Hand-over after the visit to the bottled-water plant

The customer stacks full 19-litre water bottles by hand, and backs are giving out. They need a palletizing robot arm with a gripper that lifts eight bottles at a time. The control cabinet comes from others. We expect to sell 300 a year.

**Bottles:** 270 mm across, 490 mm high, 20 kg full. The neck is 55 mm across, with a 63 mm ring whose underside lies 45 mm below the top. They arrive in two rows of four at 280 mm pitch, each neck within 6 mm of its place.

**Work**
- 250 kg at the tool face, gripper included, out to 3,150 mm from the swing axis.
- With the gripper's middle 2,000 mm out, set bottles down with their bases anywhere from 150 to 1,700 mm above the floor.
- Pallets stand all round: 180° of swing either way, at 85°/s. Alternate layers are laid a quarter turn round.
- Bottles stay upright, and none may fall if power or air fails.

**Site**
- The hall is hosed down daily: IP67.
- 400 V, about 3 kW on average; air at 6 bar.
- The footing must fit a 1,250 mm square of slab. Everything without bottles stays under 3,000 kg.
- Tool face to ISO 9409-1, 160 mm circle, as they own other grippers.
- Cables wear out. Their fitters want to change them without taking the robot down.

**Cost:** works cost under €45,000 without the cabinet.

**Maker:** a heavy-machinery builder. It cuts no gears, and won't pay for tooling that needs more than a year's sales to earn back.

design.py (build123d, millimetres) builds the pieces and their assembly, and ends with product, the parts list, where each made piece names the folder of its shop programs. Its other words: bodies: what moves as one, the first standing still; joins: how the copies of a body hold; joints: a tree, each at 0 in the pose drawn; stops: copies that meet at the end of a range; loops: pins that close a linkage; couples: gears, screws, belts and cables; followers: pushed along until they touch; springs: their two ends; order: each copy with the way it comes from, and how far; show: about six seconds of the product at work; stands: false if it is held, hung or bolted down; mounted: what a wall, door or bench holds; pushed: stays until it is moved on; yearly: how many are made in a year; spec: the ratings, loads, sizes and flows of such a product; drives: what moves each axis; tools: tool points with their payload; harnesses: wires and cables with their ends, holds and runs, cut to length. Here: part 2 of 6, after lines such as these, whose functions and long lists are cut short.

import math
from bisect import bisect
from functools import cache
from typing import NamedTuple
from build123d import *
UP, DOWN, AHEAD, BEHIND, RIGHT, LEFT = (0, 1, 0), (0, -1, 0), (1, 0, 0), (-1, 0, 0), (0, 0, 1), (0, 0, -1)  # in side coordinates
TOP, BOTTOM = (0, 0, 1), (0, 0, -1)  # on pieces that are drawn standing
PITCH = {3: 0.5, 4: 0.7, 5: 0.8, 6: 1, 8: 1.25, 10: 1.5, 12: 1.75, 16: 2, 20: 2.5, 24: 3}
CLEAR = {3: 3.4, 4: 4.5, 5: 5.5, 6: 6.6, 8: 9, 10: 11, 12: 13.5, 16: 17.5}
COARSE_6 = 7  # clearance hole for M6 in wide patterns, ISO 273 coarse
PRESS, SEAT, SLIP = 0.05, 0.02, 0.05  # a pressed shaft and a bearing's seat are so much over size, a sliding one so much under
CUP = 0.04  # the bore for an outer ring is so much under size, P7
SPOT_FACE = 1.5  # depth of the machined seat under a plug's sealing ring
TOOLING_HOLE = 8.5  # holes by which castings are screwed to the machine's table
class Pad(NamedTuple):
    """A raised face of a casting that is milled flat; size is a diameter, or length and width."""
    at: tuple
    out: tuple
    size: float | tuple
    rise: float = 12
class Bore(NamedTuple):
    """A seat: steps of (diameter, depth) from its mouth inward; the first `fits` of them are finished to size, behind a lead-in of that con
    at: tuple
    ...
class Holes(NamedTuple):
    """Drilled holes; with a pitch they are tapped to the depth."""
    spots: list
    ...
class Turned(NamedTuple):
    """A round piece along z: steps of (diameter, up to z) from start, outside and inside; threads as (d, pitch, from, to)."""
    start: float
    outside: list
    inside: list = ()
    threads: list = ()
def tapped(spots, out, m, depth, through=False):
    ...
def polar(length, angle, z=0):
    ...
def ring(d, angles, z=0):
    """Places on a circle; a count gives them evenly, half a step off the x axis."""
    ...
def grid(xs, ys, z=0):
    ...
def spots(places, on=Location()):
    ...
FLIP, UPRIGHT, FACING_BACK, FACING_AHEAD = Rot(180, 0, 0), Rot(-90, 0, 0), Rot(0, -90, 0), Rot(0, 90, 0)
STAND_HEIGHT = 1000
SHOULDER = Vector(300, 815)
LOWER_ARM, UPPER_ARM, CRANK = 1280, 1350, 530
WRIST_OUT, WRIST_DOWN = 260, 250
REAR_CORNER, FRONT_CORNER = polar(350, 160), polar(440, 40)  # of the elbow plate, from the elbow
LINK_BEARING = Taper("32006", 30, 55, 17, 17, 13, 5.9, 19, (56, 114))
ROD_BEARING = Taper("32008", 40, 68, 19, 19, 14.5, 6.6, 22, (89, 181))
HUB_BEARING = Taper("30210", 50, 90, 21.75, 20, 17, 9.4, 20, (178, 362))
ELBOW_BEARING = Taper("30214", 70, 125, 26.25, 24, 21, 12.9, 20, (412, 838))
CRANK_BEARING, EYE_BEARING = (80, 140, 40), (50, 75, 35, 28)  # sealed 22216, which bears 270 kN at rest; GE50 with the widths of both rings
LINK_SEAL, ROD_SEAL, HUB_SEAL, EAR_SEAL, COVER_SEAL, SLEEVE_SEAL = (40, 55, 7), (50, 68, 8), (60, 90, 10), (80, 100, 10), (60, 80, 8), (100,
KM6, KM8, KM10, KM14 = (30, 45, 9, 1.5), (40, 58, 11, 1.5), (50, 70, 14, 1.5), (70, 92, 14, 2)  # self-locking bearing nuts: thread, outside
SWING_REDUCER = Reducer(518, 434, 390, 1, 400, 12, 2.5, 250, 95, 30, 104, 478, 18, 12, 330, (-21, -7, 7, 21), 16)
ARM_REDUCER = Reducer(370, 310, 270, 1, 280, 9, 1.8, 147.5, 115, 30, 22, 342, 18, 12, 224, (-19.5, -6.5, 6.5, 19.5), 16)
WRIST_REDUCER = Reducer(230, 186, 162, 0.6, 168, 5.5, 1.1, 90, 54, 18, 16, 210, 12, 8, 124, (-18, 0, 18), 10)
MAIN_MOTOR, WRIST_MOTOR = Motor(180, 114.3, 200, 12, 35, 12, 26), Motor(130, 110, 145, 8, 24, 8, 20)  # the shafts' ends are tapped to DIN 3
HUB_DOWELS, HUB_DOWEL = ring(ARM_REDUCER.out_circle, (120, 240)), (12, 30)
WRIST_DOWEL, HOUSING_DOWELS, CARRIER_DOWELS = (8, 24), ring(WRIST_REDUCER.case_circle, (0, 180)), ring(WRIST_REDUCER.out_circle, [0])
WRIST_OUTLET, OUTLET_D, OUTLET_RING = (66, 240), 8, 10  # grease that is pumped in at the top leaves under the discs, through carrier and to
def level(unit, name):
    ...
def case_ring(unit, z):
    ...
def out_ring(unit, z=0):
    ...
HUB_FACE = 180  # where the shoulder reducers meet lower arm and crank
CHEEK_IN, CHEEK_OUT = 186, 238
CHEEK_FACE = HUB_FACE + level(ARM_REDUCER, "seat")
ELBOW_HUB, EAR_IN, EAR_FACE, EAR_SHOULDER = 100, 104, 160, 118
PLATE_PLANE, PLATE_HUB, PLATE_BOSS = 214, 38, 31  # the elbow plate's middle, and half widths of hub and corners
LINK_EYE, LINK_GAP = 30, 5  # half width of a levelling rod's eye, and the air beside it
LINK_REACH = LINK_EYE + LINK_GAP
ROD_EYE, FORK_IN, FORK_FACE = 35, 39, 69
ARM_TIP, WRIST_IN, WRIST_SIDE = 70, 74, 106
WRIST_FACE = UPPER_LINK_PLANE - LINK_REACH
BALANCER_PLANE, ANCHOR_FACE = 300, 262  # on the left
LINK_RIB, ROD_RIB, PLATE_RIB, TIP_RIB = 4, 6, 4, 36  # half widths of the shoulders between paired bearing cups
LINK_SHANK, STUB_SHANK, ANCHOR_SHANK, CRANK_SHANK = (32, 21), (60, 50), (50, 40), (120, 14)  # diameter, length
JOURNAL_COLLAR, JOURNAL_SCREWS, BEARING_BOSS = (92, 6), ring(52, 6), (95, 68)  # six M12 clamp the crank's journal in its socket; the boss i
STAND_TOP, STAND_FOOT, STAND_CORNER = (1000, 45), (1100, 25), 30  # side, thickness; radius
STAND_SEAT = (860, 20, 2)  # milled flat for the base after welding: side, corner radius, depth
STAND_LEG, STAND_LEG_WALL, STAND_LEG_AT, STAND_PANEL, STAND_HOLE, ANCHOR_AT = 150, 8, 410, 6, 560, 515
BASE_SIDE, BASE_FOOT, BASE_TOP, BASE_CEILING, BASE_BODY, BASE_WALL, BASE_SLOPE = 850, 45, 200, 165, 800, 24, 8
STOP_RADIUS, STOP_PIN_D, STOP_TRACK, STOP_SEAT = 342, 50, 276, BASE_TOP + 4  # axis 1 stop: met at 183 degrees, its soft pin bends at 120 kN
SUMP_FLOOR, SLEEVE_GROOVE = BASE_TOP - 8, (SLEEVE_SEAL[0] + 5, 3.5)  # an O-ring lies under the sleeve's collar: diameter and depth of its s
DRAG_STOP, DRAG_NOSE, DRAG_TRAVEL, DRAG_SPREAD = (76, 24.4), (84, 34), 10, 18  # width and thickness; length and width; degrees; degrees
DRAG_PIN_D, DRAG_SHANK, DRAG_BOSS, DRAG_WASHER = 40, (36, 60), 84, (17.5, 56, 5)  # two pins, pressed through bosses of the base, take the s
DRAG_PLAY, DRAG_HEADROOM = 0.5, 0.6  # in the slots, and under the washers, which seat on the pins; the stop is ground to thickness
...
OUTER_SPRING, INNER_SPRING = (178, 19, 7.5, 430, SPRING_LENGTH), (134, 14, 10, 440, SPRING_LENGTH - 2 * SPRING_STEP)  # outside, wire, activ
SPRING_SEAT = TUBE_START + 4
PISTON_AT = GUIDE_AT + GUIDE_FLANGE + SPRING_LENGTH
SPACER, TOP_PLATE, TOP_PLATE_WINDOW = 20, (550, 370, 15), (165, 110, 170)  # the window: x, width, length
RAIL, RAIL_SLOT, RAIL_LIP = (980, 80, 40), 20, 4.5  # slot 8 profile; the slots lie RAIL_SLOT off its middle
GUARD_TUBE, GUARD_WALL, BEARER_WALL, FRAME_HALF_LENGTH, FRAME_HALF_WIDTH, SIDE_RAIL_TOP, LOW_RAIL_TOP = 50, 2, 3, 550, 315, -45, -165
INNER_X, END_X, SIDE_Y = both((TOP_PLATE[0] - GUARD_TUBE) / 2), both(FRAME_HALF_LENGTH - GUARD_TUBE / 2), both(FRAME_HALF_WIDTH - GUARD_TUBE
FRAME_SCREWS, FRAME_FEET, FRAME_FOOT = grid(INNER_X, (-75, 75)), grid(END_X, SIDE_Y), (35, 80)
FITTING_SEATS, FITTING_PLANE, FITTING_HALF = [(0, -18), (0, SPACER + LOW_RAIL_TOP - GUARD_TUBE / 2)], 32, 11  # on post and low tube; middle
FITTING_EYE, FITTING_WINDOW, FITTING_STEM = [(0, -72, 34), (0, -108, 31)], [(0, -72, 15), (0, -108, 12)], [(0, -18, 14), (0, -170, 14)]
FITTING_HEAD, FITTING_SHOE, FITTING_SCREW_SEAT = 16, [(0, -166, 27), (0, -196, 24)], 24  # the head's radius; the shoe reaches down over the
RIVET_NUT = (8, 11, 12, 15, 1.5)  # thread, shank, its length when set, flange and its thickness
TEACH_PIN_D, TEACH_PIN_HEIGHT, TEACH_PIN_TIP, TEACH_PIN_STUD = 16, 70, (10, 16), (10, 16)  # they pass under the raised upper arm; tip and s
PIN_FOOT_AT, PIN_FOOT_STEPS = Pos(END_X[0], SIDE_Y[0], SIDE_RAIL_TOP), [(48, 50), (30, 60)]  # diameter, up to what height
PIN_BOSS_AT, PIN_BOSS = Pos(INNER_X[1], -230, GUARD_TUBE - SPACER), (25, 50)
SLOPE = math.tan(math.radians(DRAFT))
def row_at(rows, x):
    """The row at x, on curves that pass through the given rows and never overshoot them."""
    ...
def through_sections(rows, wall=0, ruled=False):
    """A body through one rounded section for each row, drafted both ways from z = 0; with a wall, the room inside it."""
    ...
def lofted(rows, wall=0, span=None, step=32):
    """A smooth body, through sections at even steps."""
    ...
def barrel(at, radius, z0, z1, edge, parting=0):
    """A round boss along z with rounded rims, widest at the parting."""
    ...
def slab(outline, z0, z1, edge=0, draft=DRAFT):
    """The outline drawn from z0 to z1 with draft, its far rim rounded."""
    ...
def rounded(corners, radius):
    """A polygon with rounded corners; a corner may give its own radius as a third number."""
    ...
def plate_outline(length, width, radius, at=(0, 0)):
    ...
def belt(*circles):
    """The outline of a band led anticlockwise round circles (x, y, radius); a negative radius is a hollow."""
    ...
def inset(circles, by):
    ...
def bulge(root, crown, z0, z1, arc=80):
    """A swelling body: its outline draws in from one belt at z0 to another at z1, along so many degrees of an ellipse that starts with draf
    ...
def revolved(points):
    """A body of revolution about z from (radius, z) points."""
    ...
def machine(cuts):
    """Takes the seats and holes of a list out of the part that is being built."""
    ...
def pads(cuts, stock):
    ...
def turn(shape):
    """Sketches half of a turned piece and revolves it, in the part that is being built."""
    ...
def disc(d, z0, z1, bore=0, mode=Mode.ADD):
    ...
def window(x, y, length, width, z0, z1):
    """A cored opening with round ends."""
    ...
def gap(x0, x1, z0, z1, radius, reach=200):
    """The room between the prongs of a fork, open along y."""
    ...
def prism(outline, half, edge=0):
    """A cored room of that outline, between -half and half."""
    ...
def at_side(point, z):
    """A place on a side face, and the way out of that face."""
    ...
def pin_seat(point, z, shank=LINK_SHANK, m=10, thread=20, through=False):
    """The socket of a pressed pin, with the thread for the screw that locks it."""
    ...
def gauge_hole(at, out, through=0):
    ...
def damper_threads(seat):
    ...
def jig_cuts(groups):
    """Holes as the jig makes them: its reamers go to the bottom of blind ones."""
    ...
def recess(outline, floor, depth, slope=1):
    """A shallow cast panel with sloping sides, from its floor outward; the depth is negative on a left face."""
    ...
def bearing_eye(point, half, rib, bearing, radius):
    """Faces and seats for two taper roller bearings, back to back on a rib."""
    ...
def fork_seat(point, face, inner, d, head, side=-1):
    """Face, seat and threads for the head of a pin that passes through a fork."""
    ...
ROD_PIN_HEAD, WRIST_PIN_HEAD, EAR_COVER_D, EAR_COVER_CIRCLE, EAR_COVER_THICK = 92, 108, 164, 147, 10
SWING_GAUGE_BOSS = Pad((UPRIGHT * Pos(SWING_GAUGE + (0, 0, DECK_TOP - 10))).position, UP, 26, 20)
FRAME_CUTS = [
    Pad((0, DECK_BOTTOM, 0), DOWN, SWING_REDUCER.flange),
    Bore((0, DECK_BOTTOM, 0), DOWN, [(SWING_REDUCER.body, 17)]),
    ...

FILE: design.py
@cache
def cheek(way):
    """A crowned wall that rises from the deck to the round rim of a shoulder reducer; way is 1 on the right and -1 on the left."""
    outline, lean = RIGHT_CHEEK if way > 0 else LEFT_CHEEK, SLOPE * (DRUM_FACE - CHEEK_IN)
    rim = [(0, CHEEK_IN), (CHEEK_R, CHEEK_IN), (CHEEK_R - lean, DRUM_FACE, DRUM_EDGE), (DRUM_MOUTH / 2 + 3, DRUM_FACE, 4), (DRUM_MOUTH / 2 - 3, CHEEK_OUT), (0, CHEEK_OUT)]
    with BuildPart() as wall:
        add(bulge(outline, inset(outline, CHEEK_CROWN), way * CHEEK_IN, way * (CHEEK_OUT - 1)))
        split(bisect_by=Plane((0, DECK_TOP - 24, 0), z_dir=UP))
        revolve(Pos(SHOULDER) * (Plane.XZ * rounded([(r, way * z, *edge) for r, z, *edge in rim], 0)), Axis(SHOULDER, RIGHT))
    return wall.part


def side_housing(stock):
    (x, y, length, height), floor = HOUSING_HOLLOW
    with BuildPart() as housing:
        add(bulge(HOUSING_ROOT, inset(BAY_RIM, -3), CHEEK_IN - BAY_FACE, -4, 65))
        add(slab(belt(*inset(BAY_RIM, -0.5)), -8, stock))
        add(recess(plate_outline(length, height, 20, (x, y)), floor - BAY_FACE, 50, 0.08), mode=Mode.SUBTRACT)
        add(Pos(SHOULDER - BAY_SEAT.position) * revolved([(0, CHEEK_OUT - 6), (DRUM_MOUTH / 2 + 9, CHEEK_OUT - 6), (DRUM_MOUTH / 2 + 15, BAY_FACE), (0, BAY_FACE)]), mode=Mode.SUBTRACT)
    return BAY_SEAT * housing.part


def frame_skin(stock=0):
    foot, low = DECK_TOP - 20, DECK_BOTTOM + 5
    with BuildPart() as skin:
        with BuildSketch() as deck:
            Polygon((0, low - 3), (DECK_D / 2 - 50, low - 3), (DECK_D / 2, low + 2), (DECK_D / 2, DECK_TOP - 22), (DECK_D / 2 - 60, DECK_TOP - 8), (0, DECK_TOP - 8), align=None)
            fillet(deck.vertices().group_by(Axis.X)[-1], 10)
        revolve(axis=Axis.Y)
        plan = plate_outline(DECK_FRONT - DECK_BACK, 2 * (CHEEK_OUT + 6), DECK_CORNER)
        add(Pos((DECK_FRONT + DECK_BACK) / 2, (low + DECK_TOP) / 2) * UPRIGHT * prism(plan, (DECK_TOP - low) / 2, DECK_EDGE))
        add([cheek(1), cheek(-1)])
        at, radius, floor = RIM_POCKET
        add(barrel(at, radius, -DRUM_FACE - 20, floor, 10, -DRUM_FACE - 4), mode=Mode.SUBTRACT)
        add(side_housing(stock))
        add(slab(belt(*LINK_WEB), CHEEK_IN, LINK_WEB_FACE, 14))
        add(barrel(LINK_ANCHOR, LINK_BOSS, CHEEK_IN + 4, CHEEK_FACE - 4, 8, CHEEK_IN + 16))
        add([slab(plate_outline(*LINK_RIB_SIZE, 11, at), LINK_WEB_FACE - 10, CHEEK_OUT + 2, 8) for at in LINK_RIBS])
        add(prism(rounded(FRONT_WALL, 8), CHEEK_IN + 10))
        add([seat * slab(plate_outline(DAMPER[0] + 2, DAMPER[1] + 2, 10), -14, 0) for seat in FRONT_DAMPERS])
        for seat, (length, width, _), depth in CONSOLES:
            grow, toward_cheek = 2 + 2 * SLOPE * depth, math.copysign(CONSOLE_ROOT / 2, -seat.position.Z)
            add(seat * slab(plate_outline(length + grow, width + CONSOLE_ROOT + grow, 12, (0, toward_cheek)), -depth, 0))
        add(CHEEK_DAMPERS[1] * recess(plate_outline(*CONSOLE_POCKET), -CONSOLE_DEPTH, -55, 0.04), mode=Mode.SUBTRACT)
        for x, y, z in spots(DAMPER_SCREWS, CHEEK_DAMPERS[0]):  # the console on the bay's thin wall stands on two legs
            add(UPRIGHT * slab(plate_outline(*CONSOLE_LEG, 8, (x, -z)), foot, y - CONSOLE_DEPTH + 10, draft=1))
        x, y, z = TRUNK_PILLAR.position
        add(Pos(0, 0, z) * prism(rounded([(x - 40, foot), (x, foot), (x, y + 18), (x - 26, y + 18)], 6), 18, 4))
        add(pads([Pad((0, DECK_BOSS[1], 0), UP, DECK_BOSS[0] - 2, DECK_BOSS[1] - foot), SWING_GAUGE_BOSS], 0))
        add(pads(FRAME_CUTS, stock))
    return skin.part


def round_bay(by):
    """Places at even steps round the bay's rim, so far inside it, their x pointing outward."""
    rim = belt(*inset(BAY_RIM, by)).wire()
    start = rim.param_at_point(rim.edges().sort_by(Axis.Y)[0] @ 0.5)
    stations = [(start + (k + 0.5) / BAY_SCREW_COUNT) % 1 for k in range(BAY_SCREW_COUNT)]
    ways = [(rim % t).cross(Vector(RIGHT)) for t in stations]
    return [Location(Plane([round(v) for v in rim @ t], x_dir=out * out.dot(rim @ t), z_dir=RIGHT)) for t, out in zip(stations, ways)]


BAY_SCREWS = round_bay(10)
BAY_CUTS = [tapped(spots(BAY_SCREWS, BAY_SEAT), RIGHT, 6, 16)]
FRAME_JIG_HOLES = [
    Holes(FRAME_TOOLING, UP, TOOLING_HOLE, DECK_TOP - DECK_BOTTOM - 2, through=True),
    *[damper_threads(seat) for seat in (*DAMPERS, REAR_BUFFER)],
    tapped(spots(FRAME_POSTS) + spots(STOP_SCREWS, STOP_HEAD_SEAT), UP, 6, 14), tapped(spots([TRUNK_PILLAR]), AHEAD, 6, 14),
    tapped(spots(MEASURING_BOARD_HOLES, MEASURING_SEAT), RIGHT, 3, 8), tapped(spots(BATTERY_SCREWS, BATTERY_SEAT), RIGHT, 4, 10),
]


def frame_rooms():
    """Gear room, wiring bay, brow pocket and cable windows"""
    with BuildPart() as bay:
        add(BAY_SEAT * Pos(0, 0, -38) * prism(belt(*inset(BAY_RIM, BAY_LAND)), BAY_FACE - BAY_FLOOR - 38, 6))
        add(PANEL_SEAT * Pos(0, 0, -25) * prism(plate_outline(*PANEL_WINDOW, 6), 45))
        with Locations(BAY_ENTRY):
            disc(BAY_ENTRY_D, CHEEK_IN - 20, BAY_FLOOR + 10)
    gear_room = UPRIGHT * barrel((0, 0), SWING_REDUCER.body / 2 - 3, DECK_BOTTOM - 25, GEAR_ROOM_TOP, 8, DECK_BOTTOM - 8)
    at, radius, floor = BROW_POCKET
    return [bay.part, gear_room, barrel(at, radius, CHEEK_IN - 20, floor, 12, CHEEK_IN - 4), *(window(*CHEEK_WINDOW, side * (CHEEK_IN - 2), side * (CHEEK_OUT + 20)) for side in (1, -1))]


def make_turning_frame():
    with BuildPart() as frame:
        add(frame_skin())
        add(frame_rooms(), mode=Mode.SUBTRACT)
        machine(FRAME_CUTS + BAY_CUTS + FRAME_JIG_HOLES)
    return frame.part


BAY_COVER_CUTS = [*(Bore(at, RIGHT, [(COVER_NOTCH - 3, SPOT_FACE)], 0) for at in spots(BAY_SCREWS, Pos(0, 0, COVER_EAR + SPOT_FACE))),
                  Holes(spots(BAY_SCREWS), LEFT, COARSE_6, COVER_EAR + SPOT_FACE, through=True)]


def bay_cover_skin(stock=0):
    """A crowned shell that goes on with the housing's curve, and swells again over the cables' bends."""
    (crown, height), (swell, top) = COVER_CROWN, COVER_SWELL
    notch = plate_outline(3 * COVER_NOTCH, COVER_NOTCH, COVER_NOTCH / 2 - 0.5, (COVER_NOTCH, 0))
    with BuildPart() as skin:
        add(bulge(BAY_RIM, crown, -5, height))
        add(bulge(swell, inset(swell, SWELL_CROWN), COVER_EAR, top))
        split(bisect_by=Plane.XY.offset(-stock))
        add([at * recess(notch, COVER_EAR + SPOT_FACE, 24, 0.06) for at in BAY_SCREWS], mode=Mode.SUBTRACT)
    return skin.part


def bay_cover_room():
    (crown, height), (swell, top) = COVER_CROWN, COVER_SWELL
    with BuildPart() as room:
        add(bulge(inset(BAY_RIM, BAY_LAND), inset(crown, 3), -6, height - COVER_WALL))
        add(bulge(inset(swell, COVER_WALL - 1), inset(swell, SWELL_CROWN), COVER_EAR - COVER_WALL, top - COVER_WALL))
    return room.part


def make_bay_cover():
    with BuildPart() as cover:
        add(bay_cover_skin())
        add(bay_cover_room(), mode=Mode.SUBTRACT)
        machine(BAY_COVER_CUTS)
    return cover.part


def motor_flange_cuts(unit, motor, plug):
    seat, shoulder, top = level(unit, "flange"), level(unit, "shoulder"), level(unit, "motor")
    return [
        Bore((0, 0, seat), BOTTOM, [(unit.body, level(unit, "spur") - seat + 1)]),
        Holes(spots(case_ring(unit, seat)), BOTTOM, CLEAR[unit.case_m], level(unit, "rim") - seat + 3, through=True),
        Pad((0, 0, top), TOP, (motor.flange + 2, motor.flange + 2), top - shoulder + 6),
        Bore((0, 0, top), TOP, [(motor.spigot, top - level(unit, "spur_top") - 6 * unit.long)]),
        tapped(spots(ring(motor.circle, 4, top)), TOP, motor.m, 2 * motor.m + 2),
        *([Holes(spots(HOUSING_DOWELS, Pos(0, 0, seat)), BOTTOM, WRIST_DOWEL[0], level(unit, "rim") - seat + 3, through=True, reamed=True)] if unit is WRIST_REDUCER else []),
    ]


def plug_cuts(unit, motor, plug):
    """Spot faces and threads for two plugs: at the shoulder they fill and drain, on the upright wrist drive they fill and vent."""
    seats = plug_ring(unit, motor, plug)
    return [*(Bore(at, TOP, [(round(1.15 * plug[2]), SPOT_FACE)], 0) for at in spots(seats, Pos(0, 0, SPOT_FACE))), Holes(spots(seats), TOP, plug[0], 16 * unit.long - SPOT_FACE, plug[1], True)]


def plug_ring(unit, motor, plug):
    return ring(motor.flange + plug[2] + (46 if unit is ARM_REDUCER else 8), (90, 270) if unit is ARM_REDUCER else (0, 180), level(unit, "shoulder") - SPOT_FACE)


def dome_radius(unit):
    return unit.case_circle / 2 - (12 if unit is ARM_REDUCER else 14)


def motor_flange_room(unit):
    return barrel((0, 0), (unit.crank_circle + unit.spur) / 2 + 10, level(unit, "flange") - 24, level(unit, "shoulder") - 16 * unit.long, 4, level(unit, "flange") - 10)


def motor_flange_skin(unit, motor, plug, stock=0):
    """A lid over the reducer's spur gears that carries the motor."""
    seat, rim, shoulder = level(unit, "flange") - stock, level(unit, "rim"), level(unit, "shoulder")
    dome = dome_radius(unit)
    with BuildPart() as skin:
        with BuildSketch(Plane.XZ) as half:
            Polygon((0, seat), (unit.flange / 2 + SLOPE * stock, seat), (unit.flange / 2 - 1, rim + stock), (dome, rim + stock), (dome, rim + 4), (dome - 2, shoulder), (0, shoulder), align=None)
            fillet([v for v in half.vertices() if v.X > 1 and v.Y > rim + 5], 4)
        revolve(axis=Axis.Z)
        add(pads(motor_flange_cuts(unit, motor, plug), stock))
    return skin.part


def motor_flange(*drive):
    with BuildPart() as flange:
        add(motor_flange_skin(*drive))
        add(motor_flange_room(drive[0]), mode=Mode.SUBTRACT)
        machine(motor_flange_cuts(*drive) + plug_cuts(*drive))
    return flange.part


ARM_DRIVE, WRIST_DRIVE = (ARM_REDUCER, MAIN_MOTOR, OIL_PLUG), (WRIST_REDUCER, WRIST_MOTOR, WRIST_PLUG)


def make_arm_motor_flange():
    return motor_flange(*ARM_DRIVE)


def make_wrist_motor_flange():
    return motor_flange(*WRIST_DRIVE)


def clip_seats(places):
    return [*(Pad(at, LEFT, 34, 14) for at in spots(places)), *(tapped([at], LEFT, 6, 12) for at in spots(places))]


LOWER_ARM_CUTS = [
    Pad((0, 0, -HUB_FACE), LEFT, ARM_REDUCER.carrier),
    tapped(spots(out_ring(ARM_REDUCER, -HUB_FACE)), LEFT, 16, 36),
    Holes(spots(HUB_DOWELS, Pos(0, 0, -HUB_FACE)), LEFT, HUB_DOWEL[0], 18, reamed=True),
    Pad((0, 0, FOOT_FACE), RIGHT, 180),
    Bore((0, 0, FOOT_FACE), RIGHT, [(CRANK_BEARING[1], CRANK_BEARING[2] + 5), (CRANK_BEARING[1] - 12, FOOT_FACE - BEARING_BOSS[1] + 1)]),  # the outer ring floats, as the reducers locate arm and crank
    *[cut for z in (EAR_FACE, -EAR_FACE) for at, out in [at_side((LOWER_ARM, 0), z)] for cut in (
        Pad(at, out, EAR_COVER_D),
        Bore(at, out, [(ELBOW_BEARING.outside - CUP, EAR_FACE - EAR_SHOULDER), (EAR_SEAL[1], EAR_FACE - EAR_IN + 1)], 2),
        tapped(spots(ring(EAR_COVER_CIRCLE, 6), Pos(at)), out, 6, 14))],
    *clip_seats(LOWER_ARM_CLIPS[1:]),
    gauge_hole(*at_side(ARM_GAUGE, LUG_SIDES[1])),
]
LOWER_ARM_JIG_HOLES = [
    *[Holes([(x, y, z)], RIGHT if z > 0 else LEFT, TOOLING_HOLE, 58, through=True) for x, y in LOWER_ARM_TOOLING for z in (round(1.02 * face) for face in row_at(LOWER_ARM_ROWS, x)[3:5])],
    tapped(spots(LOWER_ARM_CLIPS[:1]), RIGHT, 6, 14), *[damper_threads(seat) for seat in LOWER_ARM_BUFFERS],
]


def lug_plate():
    return Rot(0, 0, LUG_ANGLE) * slab(plate_outline(*LUG_FACE), *LUG_SIDES, 2)


def lower_arm_skin(stock=0):
    with BuildPart() as skin:
        add(lofted(LOWER_ARM_ROWS))
        add(through_sections(FORK_HEAD_ROWS, ruled=True))
        add([barrel((0, 0), FOOT_R, *FOOT_SIDES, 8), barrel((LOWER_ARM, 0), EAR_R, -EAR_SIDE, EAR_SIDE, 6)])
        add([slab(rounded([tuple(corner)[:2] for corner in STOP_LUG], 10), FOOT_GAP[0] - 8, FOOT_SIDES[0] + 2, 5), lug_plate()])
        add(BACK_RECESS[0] * recess(plate_outline(*BACK_RECESS[1], 6), 0, FLANK_RECESS), mode=Mode.SUBTRACT)
        add(pads(LOWER_ARM_CUTS, stock))
        add(barrel((0, 0), HUB_RECESS[0] / 2, -HUB_FACE - 30, HUB_RECESS[1] - HUB_FACE, 10, -HUB_FACE - 10), mode=Mode.SUBTRACT)
    return skin.part


def lower_arm_rooms():
    """The hollow that leads the harness up from between the feet, and the fork for the upper arm."""
    feet = gap(-FOOT_R - 30, FOOT_GAP_END, *FOOT_GAP, 16, FOOT_R + 15) - lug_plate() - barrel((0, 0), *BEARING_BOSS, FOOT_SIDES[1], 6, FOOT_GAP[1] + 10)
    pocket = recess(plate_outline(*(side + 2 * BUFFER_POCKET for side in FORK_BUFFER[:2]), 12), 0, 36, 0.04)
    return [lofted(LOWER_ARM_ROOM), feet, window(*LOWER_ARM_WINDOW, -145, -80),
            prism(rounded(CROTCH, 25), CROTCH_HALF, 10), *(seat * pocket for seat in LOWER_ARM_BUFFERS), gap(EAR_ROOT, LOWER_ARM + EAR_R + 30, -EAR_IN, EAR_IN, 10, 150)]


def make_lower_arm():
    with BuildPart() as arm:
        add(lower_arm_skin())
        for room in lower_arm_rooms():
            add(room, mode=Mode.SUBTRACT)
        machine(LOWER_ARM_CUTS + jig_cuts(LOWER_ARM_JIG_HOLES))
    return arm.part


CRANK_CUTS = [
    Pad((0, 0, HUB_FACE), RIGHT, ARM_REDUCER.carrier),
    tapped(spots(out_ring(ARM_REDUCER, HUB_FACE)), RIGHT, 16, 36),
    Holes(spots(HUB_DOWELS, Pos(0, 0, HUB_FACE)), RIGHT, HUB_DOWEL[0], 18, reamed=True),
    Pad((0, 0, CRANK_SIDES[0] - 2), LEFT, CRANK_SHANK[0] + 30),
    Bore((0, 0, CRANK_SIDES[0] - 2), LEFT, [CRANK_SHANK]),
    tapped(spots(JOURNAL_SCREWS, Pos(0, 0, CRANK_SIDES[0] - 2 + CRANK_SHANK[1])), LEFT, 12, 24),
    *fork_seat((-CRANK, 0), FORK_FACE, FORK_IN, ROD_SEAL[0], ROD_PIN_HEAD),
    Bore((-CRANK, 0, FORK_FACE), RIGHT, [(ROD_SEAL[0], FORK_FACE - FORK_IN + 1)]),
    gauge_hole(*at_side(CRANK_GAUGE, CRANK_SIDES[1])),
]
CRANK_TOOLING = [(-200, 75), (-200, -100), (-290, 55)]
CRANK_JIG_HOLES = [Holes([(x, y, CRANK_SIDES[1]) for x, y in CRANK_TOOLING], RIGHT, TOOLING_HOLE, CRANK_SIDES[1] - CRANK_SIDES[0], through=True)]
CRANK_PARTING = 150


def crank_skin(stock=0):
    """A web from the hub to a heavy forked end, which also counterweights the upper arm."""
    web = belt((0, 0, FOOT_R), (-CRANK, 0, CRANK_END_R + 4), (*CRANK_BELLY[:2], CRANK_BELLY[2] + 4))
    weight = belt((-CRANK, 0, CRANK_END_R), CRANK_BELLY, (-CRANK + 115, 2, 45))
    with BuildPart() as skin:
        add([slab(web, CRANK_PARTING, z, 10) for z in CRANK_SIDES])
        add([Rot(0, 0, CRANK_LUG_ANGLE) * slab(rounded(CRANK_LUG, 12), CRANK_PARTING, z, 4) for z in (CRANK_SIDES[0] + 3, CRANK_SIDES[1] - 3)])
        add([Rot(0, 0, CRANK_LUG_ANGLE) * slab(plate_outline(*CRANK_LUG_FACE), CRANK_PARTING, z, 2) for z in CRANK_LUG_SIDES])
        add(slab(weight, CRANK_PARTING - 2, 4 - FORK_FACE, 14))
        add(recess(rounded(CRANK_RECESS, 20), 4 - FORK_FACE + FLANK_RECESS, -FLANK_RECESS), mode=Mode.SUBTRACT)
        add(pads(CRANK_CUTS, stock))
    return skin.part

def crank_rooms():
    pocket = revolved([(0, FORK_FACE), (CRANK_NUT_POCKET / 2, FORK_FACE), (CRANK_NUT_POCKET / 2 + 5, HUB_FACE + 20), (0, HUB_FACE + 20)])
    return [Pos(-CRANK, 0) * prism(rounded(ROD_FORK, 20), FORK_IN, 4), Pos(-CRANK, 0) * pocket,
            *(Pos(0, 0, (z0 + z1) / 2) * prism(rounded(corners, 16), (z1 - z0) / 2, 8) for corners, z0, z1 in CRANK_HOLLOWS)]


def make_crank():
    with BuildPart() as crank:
        add(crank_skin())
        add(crank_rooms(), mode=Mode.SUBTRACT)
        machine(CRANK_CUTS + jig_cuts(CRANK_JIG_HOLES))
    return crank.part


UPPER_ARM_CUTS = [
    *[cut for z in (ELBOW_HUB, -ELBOW_HUB) for cut in (Pad(*at_side((0, 0), z), 130), *pin_seat((0, 0), z, STUB_SHANK, 16, 30))],
    *fork_seat((-CRANK, 0), FORK_FACE, FORK_IN, ROD_SEAL[0], ROD_PIN_HEAD, 1),
    *fork_seat((-CRANK, 0), FORK_FACE, FORK_IN, ROD_SEAL[0], ROD_PIN_HEAD)[:2],
    *bearing_eye((UPPER_ARM, 0), ARM_TIP, TIP_RIB, HUB_BEARING, TIP_R - 2),
    *clip_seats(UPPER_ARM_CLIPS),
    *[cut for at in CORE_HOLES for cut in (Pad(at, LEFT, CORE_PLUG[0] + 15), Bore(at, LEFT, [CORE_PLUG, (CORE_PLUG[0] - 5, UPPER_ARM_WALL + 10)]))],
]
ARM_PLUGS = [Pos(x, y, row_at(UPPER_ARM_ROWS, x)[4]) for x, y, _ in CORE_HOLES]  # they shut the tooling holes
UPPER_ARM_JIG_HOLES = [Holes(spots(ARM_PLUGS, Pos(0, 0, 1)), RIGHT, ARM_PLUG[0], UPPER_ARM_WALL + 3, ARM_PLUG[1], True)]


def upper_arm_skin(stock=0):
    with BuildPart() as skin:
        add(lofted(UPPER_ARM_ROWS))
        add([barrel((x, 0), radius, 3 - face, face - 3, 6) for x, radius, face in ((-CRANK, TAIL_R, FORK_FACE), (0, ELBOW_R, ELBOW_HUB), (UPPER_ARM, TIP_R, ARM_TIP))])
        add(pads(UPPER_ARM_CUTS, stock))
    return skin.part


def upper_arm_rooms():
    wide, step, narrow = ELBOW_BOSS
    half = [(narrow / 2, step - 24), (wide / 2, step), (wide / 2, ELBOW_HUB), (0, ELBOW_HUB)]
    boss = revolved(half + [(r, -z) for r, z in half[::-1]])
    backing = rounded([(-140, 0), (140, 0), (75, STRIKE_WALL, 20), (-75, STRIKE_WALL, 20)], 0)
    backings = [Pos(face) * Rot(0, 0, looks + 90) * prism(backing, ELBOW_HUB) for face, looks in (FOLDED_FACE, STRETCHED_FACE)]
    return [lofted(UPPER_ARM_ROWS, UPPER_ARM_WALL, UPPER_ARM_HOLLOW) - boss - backings, Pos(-CRANK, 0) * FLIP * prism(rounded(ROD_FORK, 20), FORK_IN, 4)]


def make_upper_arm():
    with BuildPart() as arm:
        add(upper_arm_skin())
        for room in upper_arm_rooms():
            add(room, mode=Mode.SUBTRACT)
        machine(UPPER_ARM_CUTS + UPPER_ARM_JIG_HOLES)
    return arm.part


DRIVE_ROD_CUTS = [cut for x in (0, LOWER_ARM) for cut in bearing_eye((x, 0), ROD_EYE, ROD_RIB, ROD_BEARING, ROD_EYE_R)]


def drive_rod_skin(stock=0):
    bow = rounded([(*corner, DRIVE_ROD_BEND if corner[1] > 100 else 12) for corner in DRIVE_ROD_EDGE[::-1]], 0)
    x, y, radius, hole = LIFTING_EYE
    with BuildPart() as skin:
        add([slab(bow, 0, z, 9) for z in (DRIVE_ROD_HALF, -DRIVE_ROD_HALF)])
        add([recess(rounded(DRIVE_ROD_RECESS, 0), way * (DRIVE_ROD_HALF - FLANK_RECESS), way * FLANK_RECESS) for way in (1, -1)], mode=Mode.SUBTRACT)
        add([barrel((x, 0), ROD_EYE_R, 3 - ROD_EYE, ROD_EYE - 3, 5) for x in (0, LOWER_ARM)])
        add([barrel(*lug, -DRIVE_ROD_HALF - 1, DRIVE_ROD_HALF + 1, 8) for lug in (((x, y), radius), ROD_LUG)])
        add(Pos(x, y) * revolved([(0, -20), (hole / 2 + 3, -20), (hole / 2, 0), (hole / 2 + 3, 20), (0, 20)]), mode=Mode.SUBTRACT)
        add(pads(DRIVE_ROD_CUTS, stock))
    return skin.part


def make_drive_rod():
    with BuildPart() as rod:
        add(drive_rod_skin())
        machine(DRIVE_ROD_CUTS)
    return rod.part


def link_cuts(rows):
    return [cut for x in (0, rows[-1][0]) for cut in bearing_eye((x, 0), LINK_EYE, LINK_RIB, LINK_BEARING, LINK_EYE_R)]


def link_skin(rows, stock=0):
    with BuildPart() as skin:
        add(lofted(rows))
        add([barrel((x, 0), LINK_EYE_R, 3 - LINK_EYE, LINK_EYE - 3, 5) for x in (0, rows[-1][0])])
        add(pads(link_cuts(rows), stock))
    return skin.part


def levelling_rod(rows):
    with BuildPart() as rod:
        add(link_skin(rows))
        machine(link_cuts(rows))
    return rod.part


def make_lower_levelling_rod():
    return levelling_rod(LOWER_LINK_ROWS)


def make_upper_levelling_rod():
    return levelling_rod(UPPER_LINK_ROWS)


ELBOW_PLATE_CUTS = [
    *bearing_eye((0, 0), PLATE_HUB, PLATE_RIB, HUB_BEARING, PLATE_HUB_R),
    Pad(*at_side(REAR_CORNER, PLATE_BOSS), 70), *pin_seat(REAR_CORNER, PLATE_BOSS),
    Pad(*at_side(FRONT_CORNER, -PLATE_BOSS), 70), *pin_seat(FRONT_CORNER, -PLATE_BOSS),
]
ELBOW_PLATE_TOOLING = [REAR_CORNER * 0.7, FRONT_CORNER * 0.7, FRONT_CORNER * 0.25]
ELBOW_PLATE_JIG_HOLES = [Holes([at + (0, 0, PLATE_HALF) for at in ELBOW_PLATE_TOOLING], RIGHT, TOOLING_HOLE, 2 * PLATE_HALF, through=True)]


def elbow_plate_skin(stock=0):
    """An open triangle: three struts between the hub and two corner bosses."""
    corners = [Vector(), FRONT_CORNER, REAR_CORNER]
    with BuildSketch() as opening:
        Polygon(*corners, align=None)
        offset(amount=-PLATE_STRUT / 2 + 4, kind=Kind.INTERSECTION)
        fillet(opening.vertices(), 14)
    with BuildPart() as skin:
        add(slab(belt(*[(c.X, c.Y, PLATE_STRUT / 2) for c in corners]), 0, PLATE_HALF, 8))
        add(slab(opening.sketch, PLATE_HALF + 1, -1, draft=11), mode=Mode.SUBTRACT)
        fillet(skin.faces().sort_by(Axis.Z)[-1].inner_wires()[0].edges(), 6)
        mirror(about=Plane.XY)
        add([barrel((0, 0), PLATE_HUB_R, 3 - PLATE_HUB, PLATE_HUB - 3, 5), *(barrel(c, LINK_EYE_R, 3 - PLATE_BOSS, PLATE_BOSS - 3, 8) for c in corners[1:])])
        add(pads(ELBOW_PLATE_CUTS, stock))
    return skin.part


def make_elbow_plate():
    with BuildPart() as plate:
        add(elbow_plate_skin())
        machine(ELBOW_PLATE_CUTS + ELBOW_PLATE_JIG_HOLES)
    return plate.part


UNDER_WRIST = Pos(WRIST_OUT, WRIST_BOTTOM) * UPRIGHT
WRIST_GAUGE_AT = (UNDER_WRIST * Rot(0, 0, WRIST_GAUGE[1]) * Pos(WRIST_GAUGE[0], GAUGE_PIN)).position
WRIST_CUTS = [
    *fork_seat((0, 0), WRIST_FACE, WRIST_IN, HUB_SEAL[0], WRIST_PIN_HEAD, 1),
    *fork_seat((0, 0), WRIST_FACE, WRIST_IN, HUB_SEAL[0], WRIST_PIN_HEAD)[:2],
    Pad(*at_side(FRONT_CORNER, WRIST_FACE), 72), *pin_seat(FRONT_CORNER, WRIST_FACE, thread=WRIST_FACE - WRIST_PIN_BOSS[1] - LINK_SHANK[1] - 1, through=True),
    Pad(JUNCTION_SEAT.position, LEFT, (144, 100)), tapped(spots(JUNCTION_SCREWS, JUNCTION_SEAT), LEFT, 6, 14), *clip_seats([WRIST_CLIP]),
    Pad((WRIST_OUT, WRIST_BOTTOM, 0), DOWN, WRIST_REDUCER.flange + 4),
    Bore((WRIST_OUT, WRIST_BOTTOM, 0), DOWN, [(WRIST_REDUCER.body, WRIST_FLOOR - WRIST_BOTTOM + 6)], 0),
    tapped(spots(case_ring(WRIST_REDUCER, level(WRIST_REDUCER, "rim")), WRIST_SEAT), DOWN, 8, 20),
    *[Pad((WRIST_OUT + at.X, WRIST_BOTTOM, at.Y), DOWN, 24) for at in spots(SWIVEL_POSTS)],
    tapped([(WRIST_OUT + at.X, WRIST_BOTTOM, at.Y) for at in spots(SWIVEL_POSTS)], DOWN, 6, 14),
    Holes(spots(HOUSING_DOWELS, UNDER_WRIST), DOWN, WRIST_DOWEL[0], WRIST_DOWEL[1] / 2 + 1, reamed=True),
    Pad(WRIST_GAUGE_AT, DOWN, 24), gauge_hole(WRIST_GAUGE_AT, DOWN),
]
WRIST_TOOLING = [(100, 58), (118, -5), (160, 108), (228, -8), (284, 100)]
WRIST_JIG_HOLES = [Holes([(x, y, -WRIST_SIDE) for x, y in WRIST_TOOLING], LEFT, TOOLING_HOLE, WRIST_SIDE - WRIST_IN, through=True)]


def wrist_skin(stock=0):
    outline = belt((0, 0, TIP_R + 3), (62, -59, 40), (348, -75, 24), (FRONT_CORNER.X, FRONT_CORNER.Y, LINK_EYE_R + 4), (215, 232, 52))
    with BuildPart() as skin:
        add([slab(outline, 0, z, 10) for z in (WRIST_SIDE, -WRIST_SIDE)])
        add([recess(rounded(corners, 12), WRIST_SIDE - WINDOW_BEVEL, WINDOW_BEVEL) for corners in WRIST_WINDOWS], mode=Mode.SUBTRACT)
        with BuildSketch() as drum:
            Polygon((WRIST_OUT, WRIST_BOTTOM + 4), (WRIST_OUT + WRIST_DRUM / 2, WRIST_BOTTOM + 4), (WRIST_OUT + WRIST_DRUM / 2, WRIST_FLOOR + 6), (WRIST_OUT + 90, WRIST_FLOOR + 36), (WRIST_OUT, WRIST_FLOOR + 36), align=None)
            fillet(drum.vertices().group_by(Axis.X)[-1], 6)
        revolve(axis=Axis((WRIST_OUT, 0, 0), UP))
        add(pads(WRIST_CUTS, stock))
    return skin.part


def wrist_rooms():
    """The room between the cheeks, for the arm's tip and the motor, and the right cheek's two windows."""
    x, y = WRIST_WALL
    between = rounded([(-100, -125), (WRIST_FLOOR_BACK, -125), (WRIST_FLOOR_BACK, WRIST_FLOOR), (x, WRIST_FLOOR), (x, y), (410, y), (410, 360), (-100, 360)], 8)
    boss = barrel(FRONT_CORNER, *WRIST_PIN_BOSS, WRIST_SIDE, 6, WRIST_IN + 10)
    return [prism(between, WRIST_IN) - boss, *(Pos(0, 0, WRIST_SIDE - 12) * prism(rounded(corners, 12), 30) for corners in WRIST_WINDOWS)]


def make_wrist_housing():
    with BuildPart() as housing:
        add(wrist_skin())
        for room in wrist_rooms():
            add(room, mode=Mode.SUBTRACT)
        machine(WRIST_CUTS + WRIST_JIG_HOLES)
    return housing.part


FITTING_FACE = FITTING_PLANE + FITTING_HALF + 2
FITTING_CUTS = [*(Bore((*at, 0), BOTTOM, [(RIVET_NUT[3] + 1, RIVET_NUT[4] + 0.5)], 0) for at in FITTING_SEATS), Holes([(*at, 0) for at in FITTING_SEATS], BOTTOM, CLEAR[RIVET_NUT[0]], FITTING_FACE, through=True),
                *(Bore((*at, FITTING_FACE), TOP, [(15, FITTING_FACE - FITTING_SCREW_SEAT)], 0) for at in FITTING_SEATS)]


def post_fitting_skin(stock=0):
    """An oval eye between a round head and a shoe. It braces the low tube from the head of an inner post, and the gripper is slung by the four when it is changed."""
    with BuildPart() as skin:
        for way in (1, -1):
            add(slab(belt(*FITTING_EYE), FITTING_PLANE, FITTING_PLANE + way * FITTING_HALF, 8))
            add(slab(belt(*FITTING_STEM), FITTING_PLANE, FITTING_PLANE + way * (FITTING_HALF - 2), 6))
        for way in (1, -1):
            add(recess(belt(*FITTING_WINDOW), FITTING_PLANE, way * FITTING_HALF, 0.3), mode=Mode.SUBTRACT)
        fillet([edge for face in skin.faces().filter_by(Plane.XY) for wire in face.inner_wires() for edge in wire.edges()], 5)
        add(barrel(FITTING_SEATS[0], FITTING_HEAD, -20, FITTING_FACE, 6, FITTING_PLANE))
        add([slab(belt(*FITTING_SHOE), FITTING_PLANE, FITTING_FACE, 11), slab(belt(*FITTING_SHOE), FITTING_PLANE, -20)])
        split(bisect_by=Plane.XY.offset(-stock))
    return skin.part


@cache
def make_post_fitting():
    with BuildPart() as fitting:
        add(post_fitting_skin())
        machine(FITTING_CUTS)
    return fitting.part


# ================================================================ turned pieces, their insides
def made(shape, holes=()):
    with BuildPart() as piece:
        turn(shape)
        machine(holes)
    return piece.part


def nut_thread(nut, face, end):
    """The thread under a lock nut; it runs a little past the face that the nut bears on."""
    return nut[0], nut[3], end, face + math.copysign(2, face - end)


LINK_SPAN, ROD_SPAN, PLATE_SPAN, TIP_SPAN = LINK_RIB + LINK_BEARING.width, ROD_RIB + ROD_BEARING.width, PLATE_RIB + HUB_BEARING.width, TIP_RIB + HUB_BEARING.width
EAR_SPAN, LINK_END = EAR_SHOULDER + ELBOW_BEARING.width, LINK_REACH + LINK_SPAN + KM6[2] + 2
LINK_PIN = Turned(-LINK_SHANK[1], [(LINK_SHANK[0] + PRESS, 0), (60, LINK_GAP - 1), (LINK_SEAL[0], LINK_REACH - LINK_SPAN), (LINK_BEARING.bore + SEAT, LINK_END)], [(CLEAR[10], 53), (18, LINK_END)], [nut_thread(KM6, LINK_REACH + LINK_SPAN, LINK_END)])
LINK_CAP = Turned(-7, [(LINK_BEARING.outside - CUP + PRESS, 0), (72, 6)], [(49, 3.5), (0, 6)])
PLATE_CAP = Turned(-8, [(HUB_BEARING.outside - CUP + PRESS, 0), (106, 8)], [(80, 4.5), (0, 8)])
PIN_HEAD = 8


def fork_pin(bearing, seal, nut, span, face, head):
    """A pin with its head on one cheek of a fork, and the sleeve through the other cheek by which its nut sets the bearings."""
    end = -face - nut[2] - 3
    pin = Turned(end, [(bearing.bore + SEAT, span), (seal[0] - SLIP, face), (head, face + PIN_HEAD)], threads=[nut_thread(nut, -face - 1, end)])
    holes = [Holes(spots(ring(head - 18, 4, face + PIN_HEAD)), TOP, CLEAR[6], PIN_HEAD, through=True)]
    return pin, holes, Turned(-face - 1, [(seal[0] - SLIP, -span)], [(bearing.bore + SEAT + SLIP, -span)])


ROD_PIN, ROD_PIN_HOLES, ROD_SLEEVE = fork_pin(ROD_BEARING, ROD_SEAL, KM8, ROD_SPAN, FORK_FACE, ROD_PIN_HEAD)
# The force that presses a rod pin in goes from cone to cone through this spacer, and through the sleeve to the anvil, so that the rollers bear none of it.
ROD_SPACER = Turned(-ROD_RIB, [(ROD_BEARING.bore + 6, 2 - ROD_RIB), (ROD_BEARING.outside - 8, ROD_RIB - 2), (ROD_BEARING.bore + 6, ROD_RIB)], [(ROD_BEARING.bore + 1, ROD_RIB)])  # its collar centres it in the eye until the pin is in
WRIST_SHAFT, WRIST_SHAFT_HOLES, WRIST_SLEEVE = fork_pin(HUB_BEARING, HUB_SEAL, KM10, TIP_SPAN, WRIST_FACE, WRIST_PIN_HEAD)


def elbow_stub(middle, half, screw_seat, shoulder):
    """Pressed into the upper arm, it runs in an ear of the lower arm and carries a hub further out."""
    end = math.ceil(middle + half + KM10[2] + 1)
    outside = [(STUB_SHANK[0] + PRESS, ELBOW_HUB), (EAR_SEAL[0], shoulder), (ELBOW_BEARING.bore + SEAT, EAR_FACE - 0.5), (HUB_SEAL[0], middle - half), (HUB_BEARING.bore + SEAT, end)]
    return Turned(ELBOW_HUB - STUB_SHANK[1], outside, [(CLEAR[16], screw_seat), (26, end)], [nut_thread(KM14, EAR_SPAN, EAR_FACE - 0.5), nut_thread(KM10, middle + half, end)])


# The right cone is clamped against its shoulder and places the arm; the left one's nut sets the preload.
PLATE_STUB, BALANCER_STUB = elbow_stub(PLATE_PLANE, PLATE_SPAN, 225, EAR_SPAN - ELBOW_BEARING.cone_width), elbow_stub(BALANCER_PLANE, EYE_BEARING[2] / 2, 285, EAR_SHOULDER - 1)
EAR_COVER = Turned(-8, [(ELBOW_BEARING.outside - 2 * SLIP, 0), (EAR_COVER_D, EAR_COVER_THICK)], [(110, 0.5), (74, EAR_COVER_THICK - COVER_SEAL[2]), (COVER_SEAL[1], EAR_COVER_THICK)])
EAR_COVER_HOLES = [Holes(spots(ring(EAR_COVER_CIRCLE, 6, EAR_COVER_THICK)), TOP, CLEAR[6], EAR_COVER_THICK, through=True)]
ANCHOR_REACH, ANCHOR_END = BALANCER_PLANE - ANCHOR_FACE, 72
ANCHOR_PIN = Turned(-ANCHOR_SHANK[1], [(ANCHOR_SHANK[0] + PRESS, 0), (60, ANCHOR_REACH - EYE_BEARING[2] / 2), (EYE_BEARING[0] + SEAT, ANCHOR_END)], [(CLEAR[12], 50), (22, ANCHOR_END)], [nut_thread(KM10, ANCHOR_REACH + EYE_BEARING[2] / 2, ANCHOR_END)])
JOURNAL_END = JOURNAL_COLLAR[1] + CRANK_BEARING[2]
CRANK_JOURNAL = Turned(-CRANK_SHANK[1], [(CRANK_SHANK[0] + PRESS, 0), JOURNAL_COLLAR, (CRANK_BEARING[0] + SEAT, JOURNAL_END)])
CRANK_JOURNAL_HOLES = [Holes(spots(JOURNAL_SCREWS, Pos(0, 0, JOURNAL_END)), TOP, CLEAR[12], JOURNAL_END + CRANK_SHANK[1], through=True)]
CABLE_SLEEVE = Turned(BASE_CEILING - 5, [(SLEEVE_SEAL[0] + PRESS, SUMP_FLOOR), (SLEEVE_SEAL[0] + 12, BASE_TOP - 3), (SLEEVE_SEAL[0], SLEEVE_TOP)], [(SLEEVE_BORE, SLEEVE_TOP)])
STOP_PIN = Turned(STOP_SEAT + 5 - DECK_TOP, [(STOP_PIN_D - 2 * SLIP, 0), STOP_HEAD])  # after a crash its bent end is sawn off, and it is renewed
STOP_PIN_HOLES = [Holes(spots(STOP_SCREWS), BOTTOM, CLEAR[6], STOP_HEAD[1], through=True)]
DRAG_PIN_TOP = DRAG_STOP[1] + DRAG_HEADROOM
DRAG_PIN = Turned(-DRAG_SHANK[1], [(DRAG_SHANK[0] + 0.04, 0), (DRAG_PIN_D, DRAG_PIN_TOP)])
DRAG_PIN_HOLES = [tapped([(0, 0, DRAG_PIN_TOP)], TOP, 16, 24)]
TOOL_FLANGE = Turned(0, [(TOOL_FLANGE_D, TOOL_DISC), (TOOL_NECK, TOOL_HEIGHT), (TOOL_PILOT - SLIP, TOOL_HEIGHT + 3)], [(TOOL_PILOT, 10), (88, TOOL_HEIGHT + 3)])
SWIVEL_SCREWS, FLANGE_SCREW_SEAT = ring(182, 3, 8), 28
TOOL_FLANGE_HOLES = [
    *[Bore(at, BOTTOM, [(18, FLANGE_SCREW_SEAT)], 0) for at in spots(out_ring(WRIST_REDUCER))], Holes(spots(out_ring(WRIST_REDUCER)), BOTTOM, CLEAR[10], TOOL_HEIGHT, through=True),
    *[Bore(at, BOTTOM, [(11, 8)], 0) for at in spots(SWIVEL_SCREWS, Pos(0, 0, -8))], Holes(spots(SWIVEL_SCREWS, Pos(0, 0, -8)), BOTTOM, CLEAR[6], TOOL_DISC, through=True),
    tapped(spots(TOOL_SCREWS), BOTTOM, 12, 19), Holes(spots(TOOL_DOWELS), BOTTOM, TOOL_DOWEL[0], 12, reamed=True)]
WRIST_DRAIN, DRAIN_WAY = Rot(0, 0, WRIST_OUTLET[1]) * Pos(TOOL_FLANGE_D / 2, 0, TOOL_DISC / 2) * FACING_AHEAD, tuple(polar(1, WRIST_OUTLET[1]))  # its plug is reached with the gripper on
TOOL_FLANGE_JIG_HOLES = [Holes(spots(CARRIER_DOWELS, Pos(0, 0, TOOL_HEIGHT)), TOP, WRIST_DOWEL[0], WRIST_DOWEL[1] / 2 + 1, reamed=True),
                         gauge_hole(polar(TOOL_FLANGE_D / 2, WRIST_GAUGE[1], TOOL_DISC / 2), tuple(polar(1, WRIST_GAUGE[1]))),
                         Holes([polar(*WRIST_OUTLET, TOOL_HEIGHT)], TOP, OUTLET_D, TOOL_HEIGHT - TOOL_DISC / 2 + 2),
                         Holes(spots([WRIST_DRAIN]), DRAIN_WAY, OUTLET_D - 1, TOOL_FLANGE_D / 2 - WRIST_OUTLET[0]), Holes(spots([WRIST_DRAIN]), DRAIN_WAY, ARM_PLUG[0], ARM_PLUG[2] + 3, ARM_PLUG[1])]
GRIPPER_SPACER = Turned(-SPACER - 8, [(TOOL_PILOT - SLIP, -SPACER), (TOOL_FLANGE_D - 10, 0), (TOOL_PILOT - 2 * SLIP, 8)], [(80, 8)])
GRIPPER_SPACER_HOLES = [Holes(spots(TOOL_SCREWS), TOP, CLEAR[12], SPACER, through=True), Holes(spots(TOOL_DOWELS), TOP, TOOL_DOWEL[0], SPACER, through=True, reamed=True)]
TEACH_PIN = Turned(-TEACH_PIN_STUD[1], [(TEACH_PIN_STUD[0], 0), (TEACH_PIN_D, TEACH_PIN_HEIGHT - TEACH_PIN_TIP[1]), (TEACH_PIN_TIP[0], TEACH_PIN_HEIGHT)],
                   threads=[(TEACH_PIN_STUD[0], PITCH[TEACH_PIN_STUD[0]], -TEACH_PIN_STUD[1], -2)])
TEACH_PIN_HOLES = [Holes([(TEACH_PIN_D / 2, 0, 12)], AHEAD, 5, TEACH_PIN_D, through=True)]  # for a tommy bar
PIN_FOOT = Turned(0, PIN_FOOT_STEPS)


def stud_seat(top):
    """The thread for a teach pin, behind a mouth that takes the run-out of its stud."""
    m, length = TEACH_PIN_STUD
    return [Holes([(0, 0, top)], TOP, CLEAR[m], 2), tapped([(0, 0, top)], TOP, m, length + 4)]


PIN_FOOT_HOLES, PIN_BOSS_HOLES = stud_seat(PIN_FOOT_STEPS[-1][1]), stud_seat(PIN_BOSS[1])
BALANCER_TOP, SPRING_HUB, SPRING_COLLAR = BALANCER_LENGTH - EYE_LENGTH, *(outside - 2 * wire - 2 for outside, wire, *_ in (INNER_SPRING, OUTER_SPRING))
BALANCER_RING = Turned(TUBE_START, [(GLAND_D, TUBE_START + 16)], [(TUBE_D + 0.3, TUBE_START + 16)])
BALANCER_RING_HOLES = [tapped(spots(ring(GLAND_CIRCLE, 8, TUBE_START)), BOTTOM, 8, 16, True)]
BALANCER_GLAND = Turned(TUBE_START - 20, [(GLAND_D, TUBE_START), (IN_TUBE, SPRING_SEAT), (SPRING_COLLAR, SPRING_SEAT + SPRING_STEP), (SPRING_HUB, TUBE_START + 30)], [(WIPER[1], TUBE_START + 30)])
BALANCER_GLAND_HOLES = [Holes(spots(ring(GLAND_CIRCLE, 8, TUBE_START - 20)), BOTTOM, CLEAR[8], 20, through=True)]
GLAND_BUSH = Turned(BALANCER_GLAND.start + WIPER[2], [(WIPER[1] + 0.09, TUBE_START + 30)], [(DRAWBAR_D + 0.2, TUBE_START + 30)])  # its bore closes by 0.08 when it is pressed in
BALANCER_CAP = Turned(BALANCER_TOP - 20, [(IN_TUBE, BALANCER_TOP - 10), (TUBE_D, BALANCER_TOP)], [(25, BALANCER_TOP)])
BALANCER_CAP_HOLES = [tapped(spots(JACKING_HOLES, Pos(0, 0, BALANCER_TOP)), TOP, 10, BALANCER_TOP - BALANCER_CAP.start, True)]
SPRING_GUIDE = Turned(-SPRING_SPIGOT, [(SPRING_HUB, -SPRING_STEP), (SPRING_COLLAR, 0), (OUTER_SPRING[0], GUIDE_FLANGE), (SPRING_COLLAR, GUIDE_FLANGE + SPRING_STEP), (SPRING_HUB, GUIDE_FLANGE + SPRING_SPIGOT)],
                      [(DRAWBAR_D + 0.2, GUIDE_FLANGE + SPRING_SPIGOT)])
PISTON_RING = Turned(PISTON_AT + 6, [(IN_TUBE, PISTON_AT + 16)], [(TUBE_BORE - 14, PISTON_AT + 16)])
PISTON = Turned(PISTON_AT - SPRING_SPIGOT, [(SPRING_HUB, PISTON_AT - SPRING_STEP), (SPRING_COLLAR, PISTON_AT), (OUTER_SPRING[0], PISTON_RING.start), (PISTON_RING.inside[0][0] + 0.09, PISTON_AT + 16)], [(24.2, PISTON_AT + 16)])
DRAWBAR = Turned(EYE_LENGTH - 36, [(24, EYE_LENGTH), (DRAWBAR_D, PISTON.start), (24, PISTON_AT + 47)], threads=[(24, 3, EYE_LENGTH - 36, EYE_LENGTH - 5), (24, 3, PISTON_AT + 47, PISTON_AT + 10)])


def make_link_pin():
    return made(LINK_PIN)


def make_link_cap():
    return made(LINK_CAP)


def make_plate_cap():
    return made(PLATE_CAP)


def make_rod_pin():
    return made(ROD_PIN, ROD_PIN_HOLES)


def make_rod_sleeve():
    return made(ROD_SLEEVE)


def make_rod_spacer():
    return made(ROD_SPACER)


def make_wrist_shaft():
    return made(WRIST_SHAFT, WRIST_SHAFT_HOLES)


def make_wrist_sleeve():
    return made(WRIST_SLEEVE)


def make_plate_stub():
    return made(PLATE_STUB)


def make_balancer_stub():
    return made(BALANCER_STUB)


def make_ear_cover():
    return made(EAR_COVER, EAR_COVER_HOLES)


def make_anchor_pin():
    return made(ANCHOR_PIN)


def make_crank_journal():
    return made(CRANK_JOURNAL, CRANK_JOURNAL_HOLES)


def make_cable_sleeve():
    return made(CABLE_SLEEVE)


def make_stop_pin():
    return made(STOP_PIN, STOP_PIN_HOLES)


def make_drag_stop_pin():
    return made(DRAG_PIN, DRAG_PIN_HOLES)


def make_tool_flange():
    return made(TOOL_FLANGE, TOOL_FLANGE_HOLES + jig_cuts(TOOL_FLANGE_JIG_HOLES))


def make_gripper_spacer():
    return made(GRIPPER_SPACER, GRIPPER_SPACER_HOLES)


def make_teach_pin():
    return made(TEACH_PIN, TEACH_PIN_HOLES)


def make_pin_foot():
    return made(PIN_FOOT, PIN_FOOT_HOLES)


def make_balancer_ring():
    return made(BALANCER_RING, BALANCER_RING_HOLES)


def make_balancer_gland():
    return made(BALANCER_GLAND, BALANCER_GLAND_HOLES)


def make_gland_bush():
    return made(GLAND_BUSH)


def make_balancer_cap():
    return made(BALANCER_CAP, BALANCER_CAP_HOLES)


def make_piston():
    return made(PISTON)


def make_piston_ring():
    return made(PISTON_RING)


def make_spring_guide():
    return made(SPRING_GUIDE)


def make_drawbar():
    return made(DRAWBAR)


# ================================================================ sawn pieces and springs
def make_balancer_tube():
    with BuildPart() as tube:
        disc(TUBE_D, TUBE_START, BALANCER_TOP - 10, TUBE_BORE)
    return tube.part


def coil_spring(outside, wire, coils, free, fitted):
    with BuildPart() as spring:
        disc(outside, 0, fitted, outside - 2 * wire)
    return spring.part


def make_outer_spring():
    return coil_spring(*OUTER_SPRING)


def make_inner_spring():
    return coil_spring(*INNER_SPRING)


def box_tube(length, side=GUARD_TUBE, wall=GUARD_WALL, corner=0):
    """A square tube along z, about its middle."""
    with BuildPart() as tube:
        with BuildSketch() as section:
            Rectangle(side, side)
            if corner:
                fillet(section.vertices(), corner)
            offset(amount=-wall, mode=Mode.SUBTRACT)
        extrude(amount=length / 2, both=True)
    return tube.part


SEAT_LEVEL = STAND_TOP[1] - STAND_SEAT[2]
LEG_LENGTH = STAND_HEIGHT - SEAT_LEVEL - STAND_FOOT[1]
CROSS_TUBE, CENTRE_TUBE, SIDE_TUBE, LOW_TUBE = 2 * (FRAME_HALF_WIDTH - GUARD_TUBE), TOP_PLATE[0], FRAME_HALF_LENGTH - TOP_PLATE[0] / 2, 2 * FRAME_HALF_LENGTH

BEARER_TUBE, INNER_POST, END_POST = 2 * FRAME_HALF_WIDTH, -SPACER - LOW_RAIL_TOP, SIDE_RAIL_TOP - GUARD_TUBE - LOW_RAIL_TOP


def make_stand_leg():
    return box_tube(LEG_LENGTH, STAND_LEG, STAND_LEG_WALL, 2 * STAND_LEG_WALL)


def make_cross_tube():
    return box_tube(CROSS_TUBE)


BEARER_HOLES = [Holes([(0, way * GUARD_TUBE / 2, at.Y) for at in spots(FRAME_SCREWS[:2])], (0, way, 0), d, BEARER_WALL, through=True) for way, d in ((1, CLEAR[8]), (-1, 16))]


def make_bearer_tube():
    """It lies on the top plate; the wider holes let the screws' heads through."""
    with BuildPart() as tube:
        add(box_tube(BEARER_TUBE, wall=BEARER_WALL))
        machine(BEARER_HOLES)
    return tube.part


def make_centre_tube():
    return box_tube(CENTRE_TUBE)


def make_side_tube():
    return box_tube(SIDE_TUBE)


LOW_TUBE_HOLES, INNER_POST_HOLES = ([Holes([(0, -GUARD_TUBE / 2, z) for z in along], (0, -1, 0), RIVET_NUT[1], GUARD_WALL, through=True)] for along in (INNER_X, [INNER_POST / 2 + FITTING_SEATS[0][1]]))


def make_low_tube():
    with BuildPart() as tube:
        add(box_tube(LOW_TUBE))
        machine(LOW_TUBE_HOLES)
    return tube.part


def make_inner_post():
    with BuildPart() as post:
        add(box_tube(INNER_POST))
        machine(INNER_POST_HOLES)
    return post.part


def make_end_post():
    return box_tube(END_POST)


def make_frame_foot():
    """It guards the shoulder of a corner bottle."""
    side, height = FRAME_FOOT
    with BuildPart() as foot:
        Box(side, side, height, align=(Align.CENTER, Align.CENTER, Align.MAX))
    return foot.part


def make_pin_boss():
    with BuildPart() as boss:
        disc(PIN_BOSS[0], 0, PIN_BOSS[1])
        machine(PIN_BOSS_HOLES)
    return boss.part


def make_slotted_rail():
    length, width, height = RAIL
    slot = [(4.1, 1), (4.1, -RAIL_LIP), (10, -RAIL_LIP), (10, -7.5), (5, -12.5)]
    with BuildPart() as rail:
        with BuildSketch(Plane.YZ):
            RectangleRounded(width, height, 4)
            with Locations(*[Pos(x, way * height / 2) * Rot(0, 0, 90 - way * 90) for x in (-RAIL_SLOT, RAIL_SLOT) for way in (1, -1)], *[Pos(way * width / 2, 0) * Rot(0, 0, -way * 90) for way in (1, -1)]):
                Polygon(*[(-x, y) for x, y in slot], *slot[::-1], align=None, mode=Mode.SUBTRACT)
            with Locations(*grid((-RAIL_SLOT, RAIL_SLOT), (0,))):
                Circle(3.4, mode=Mode.SUBTRACT)
            RectangleRounded(14, height - 9, 3, mode=Mode.SUBTRACT)
        extrude(amount=length / 2, both=True)
    return rail.part
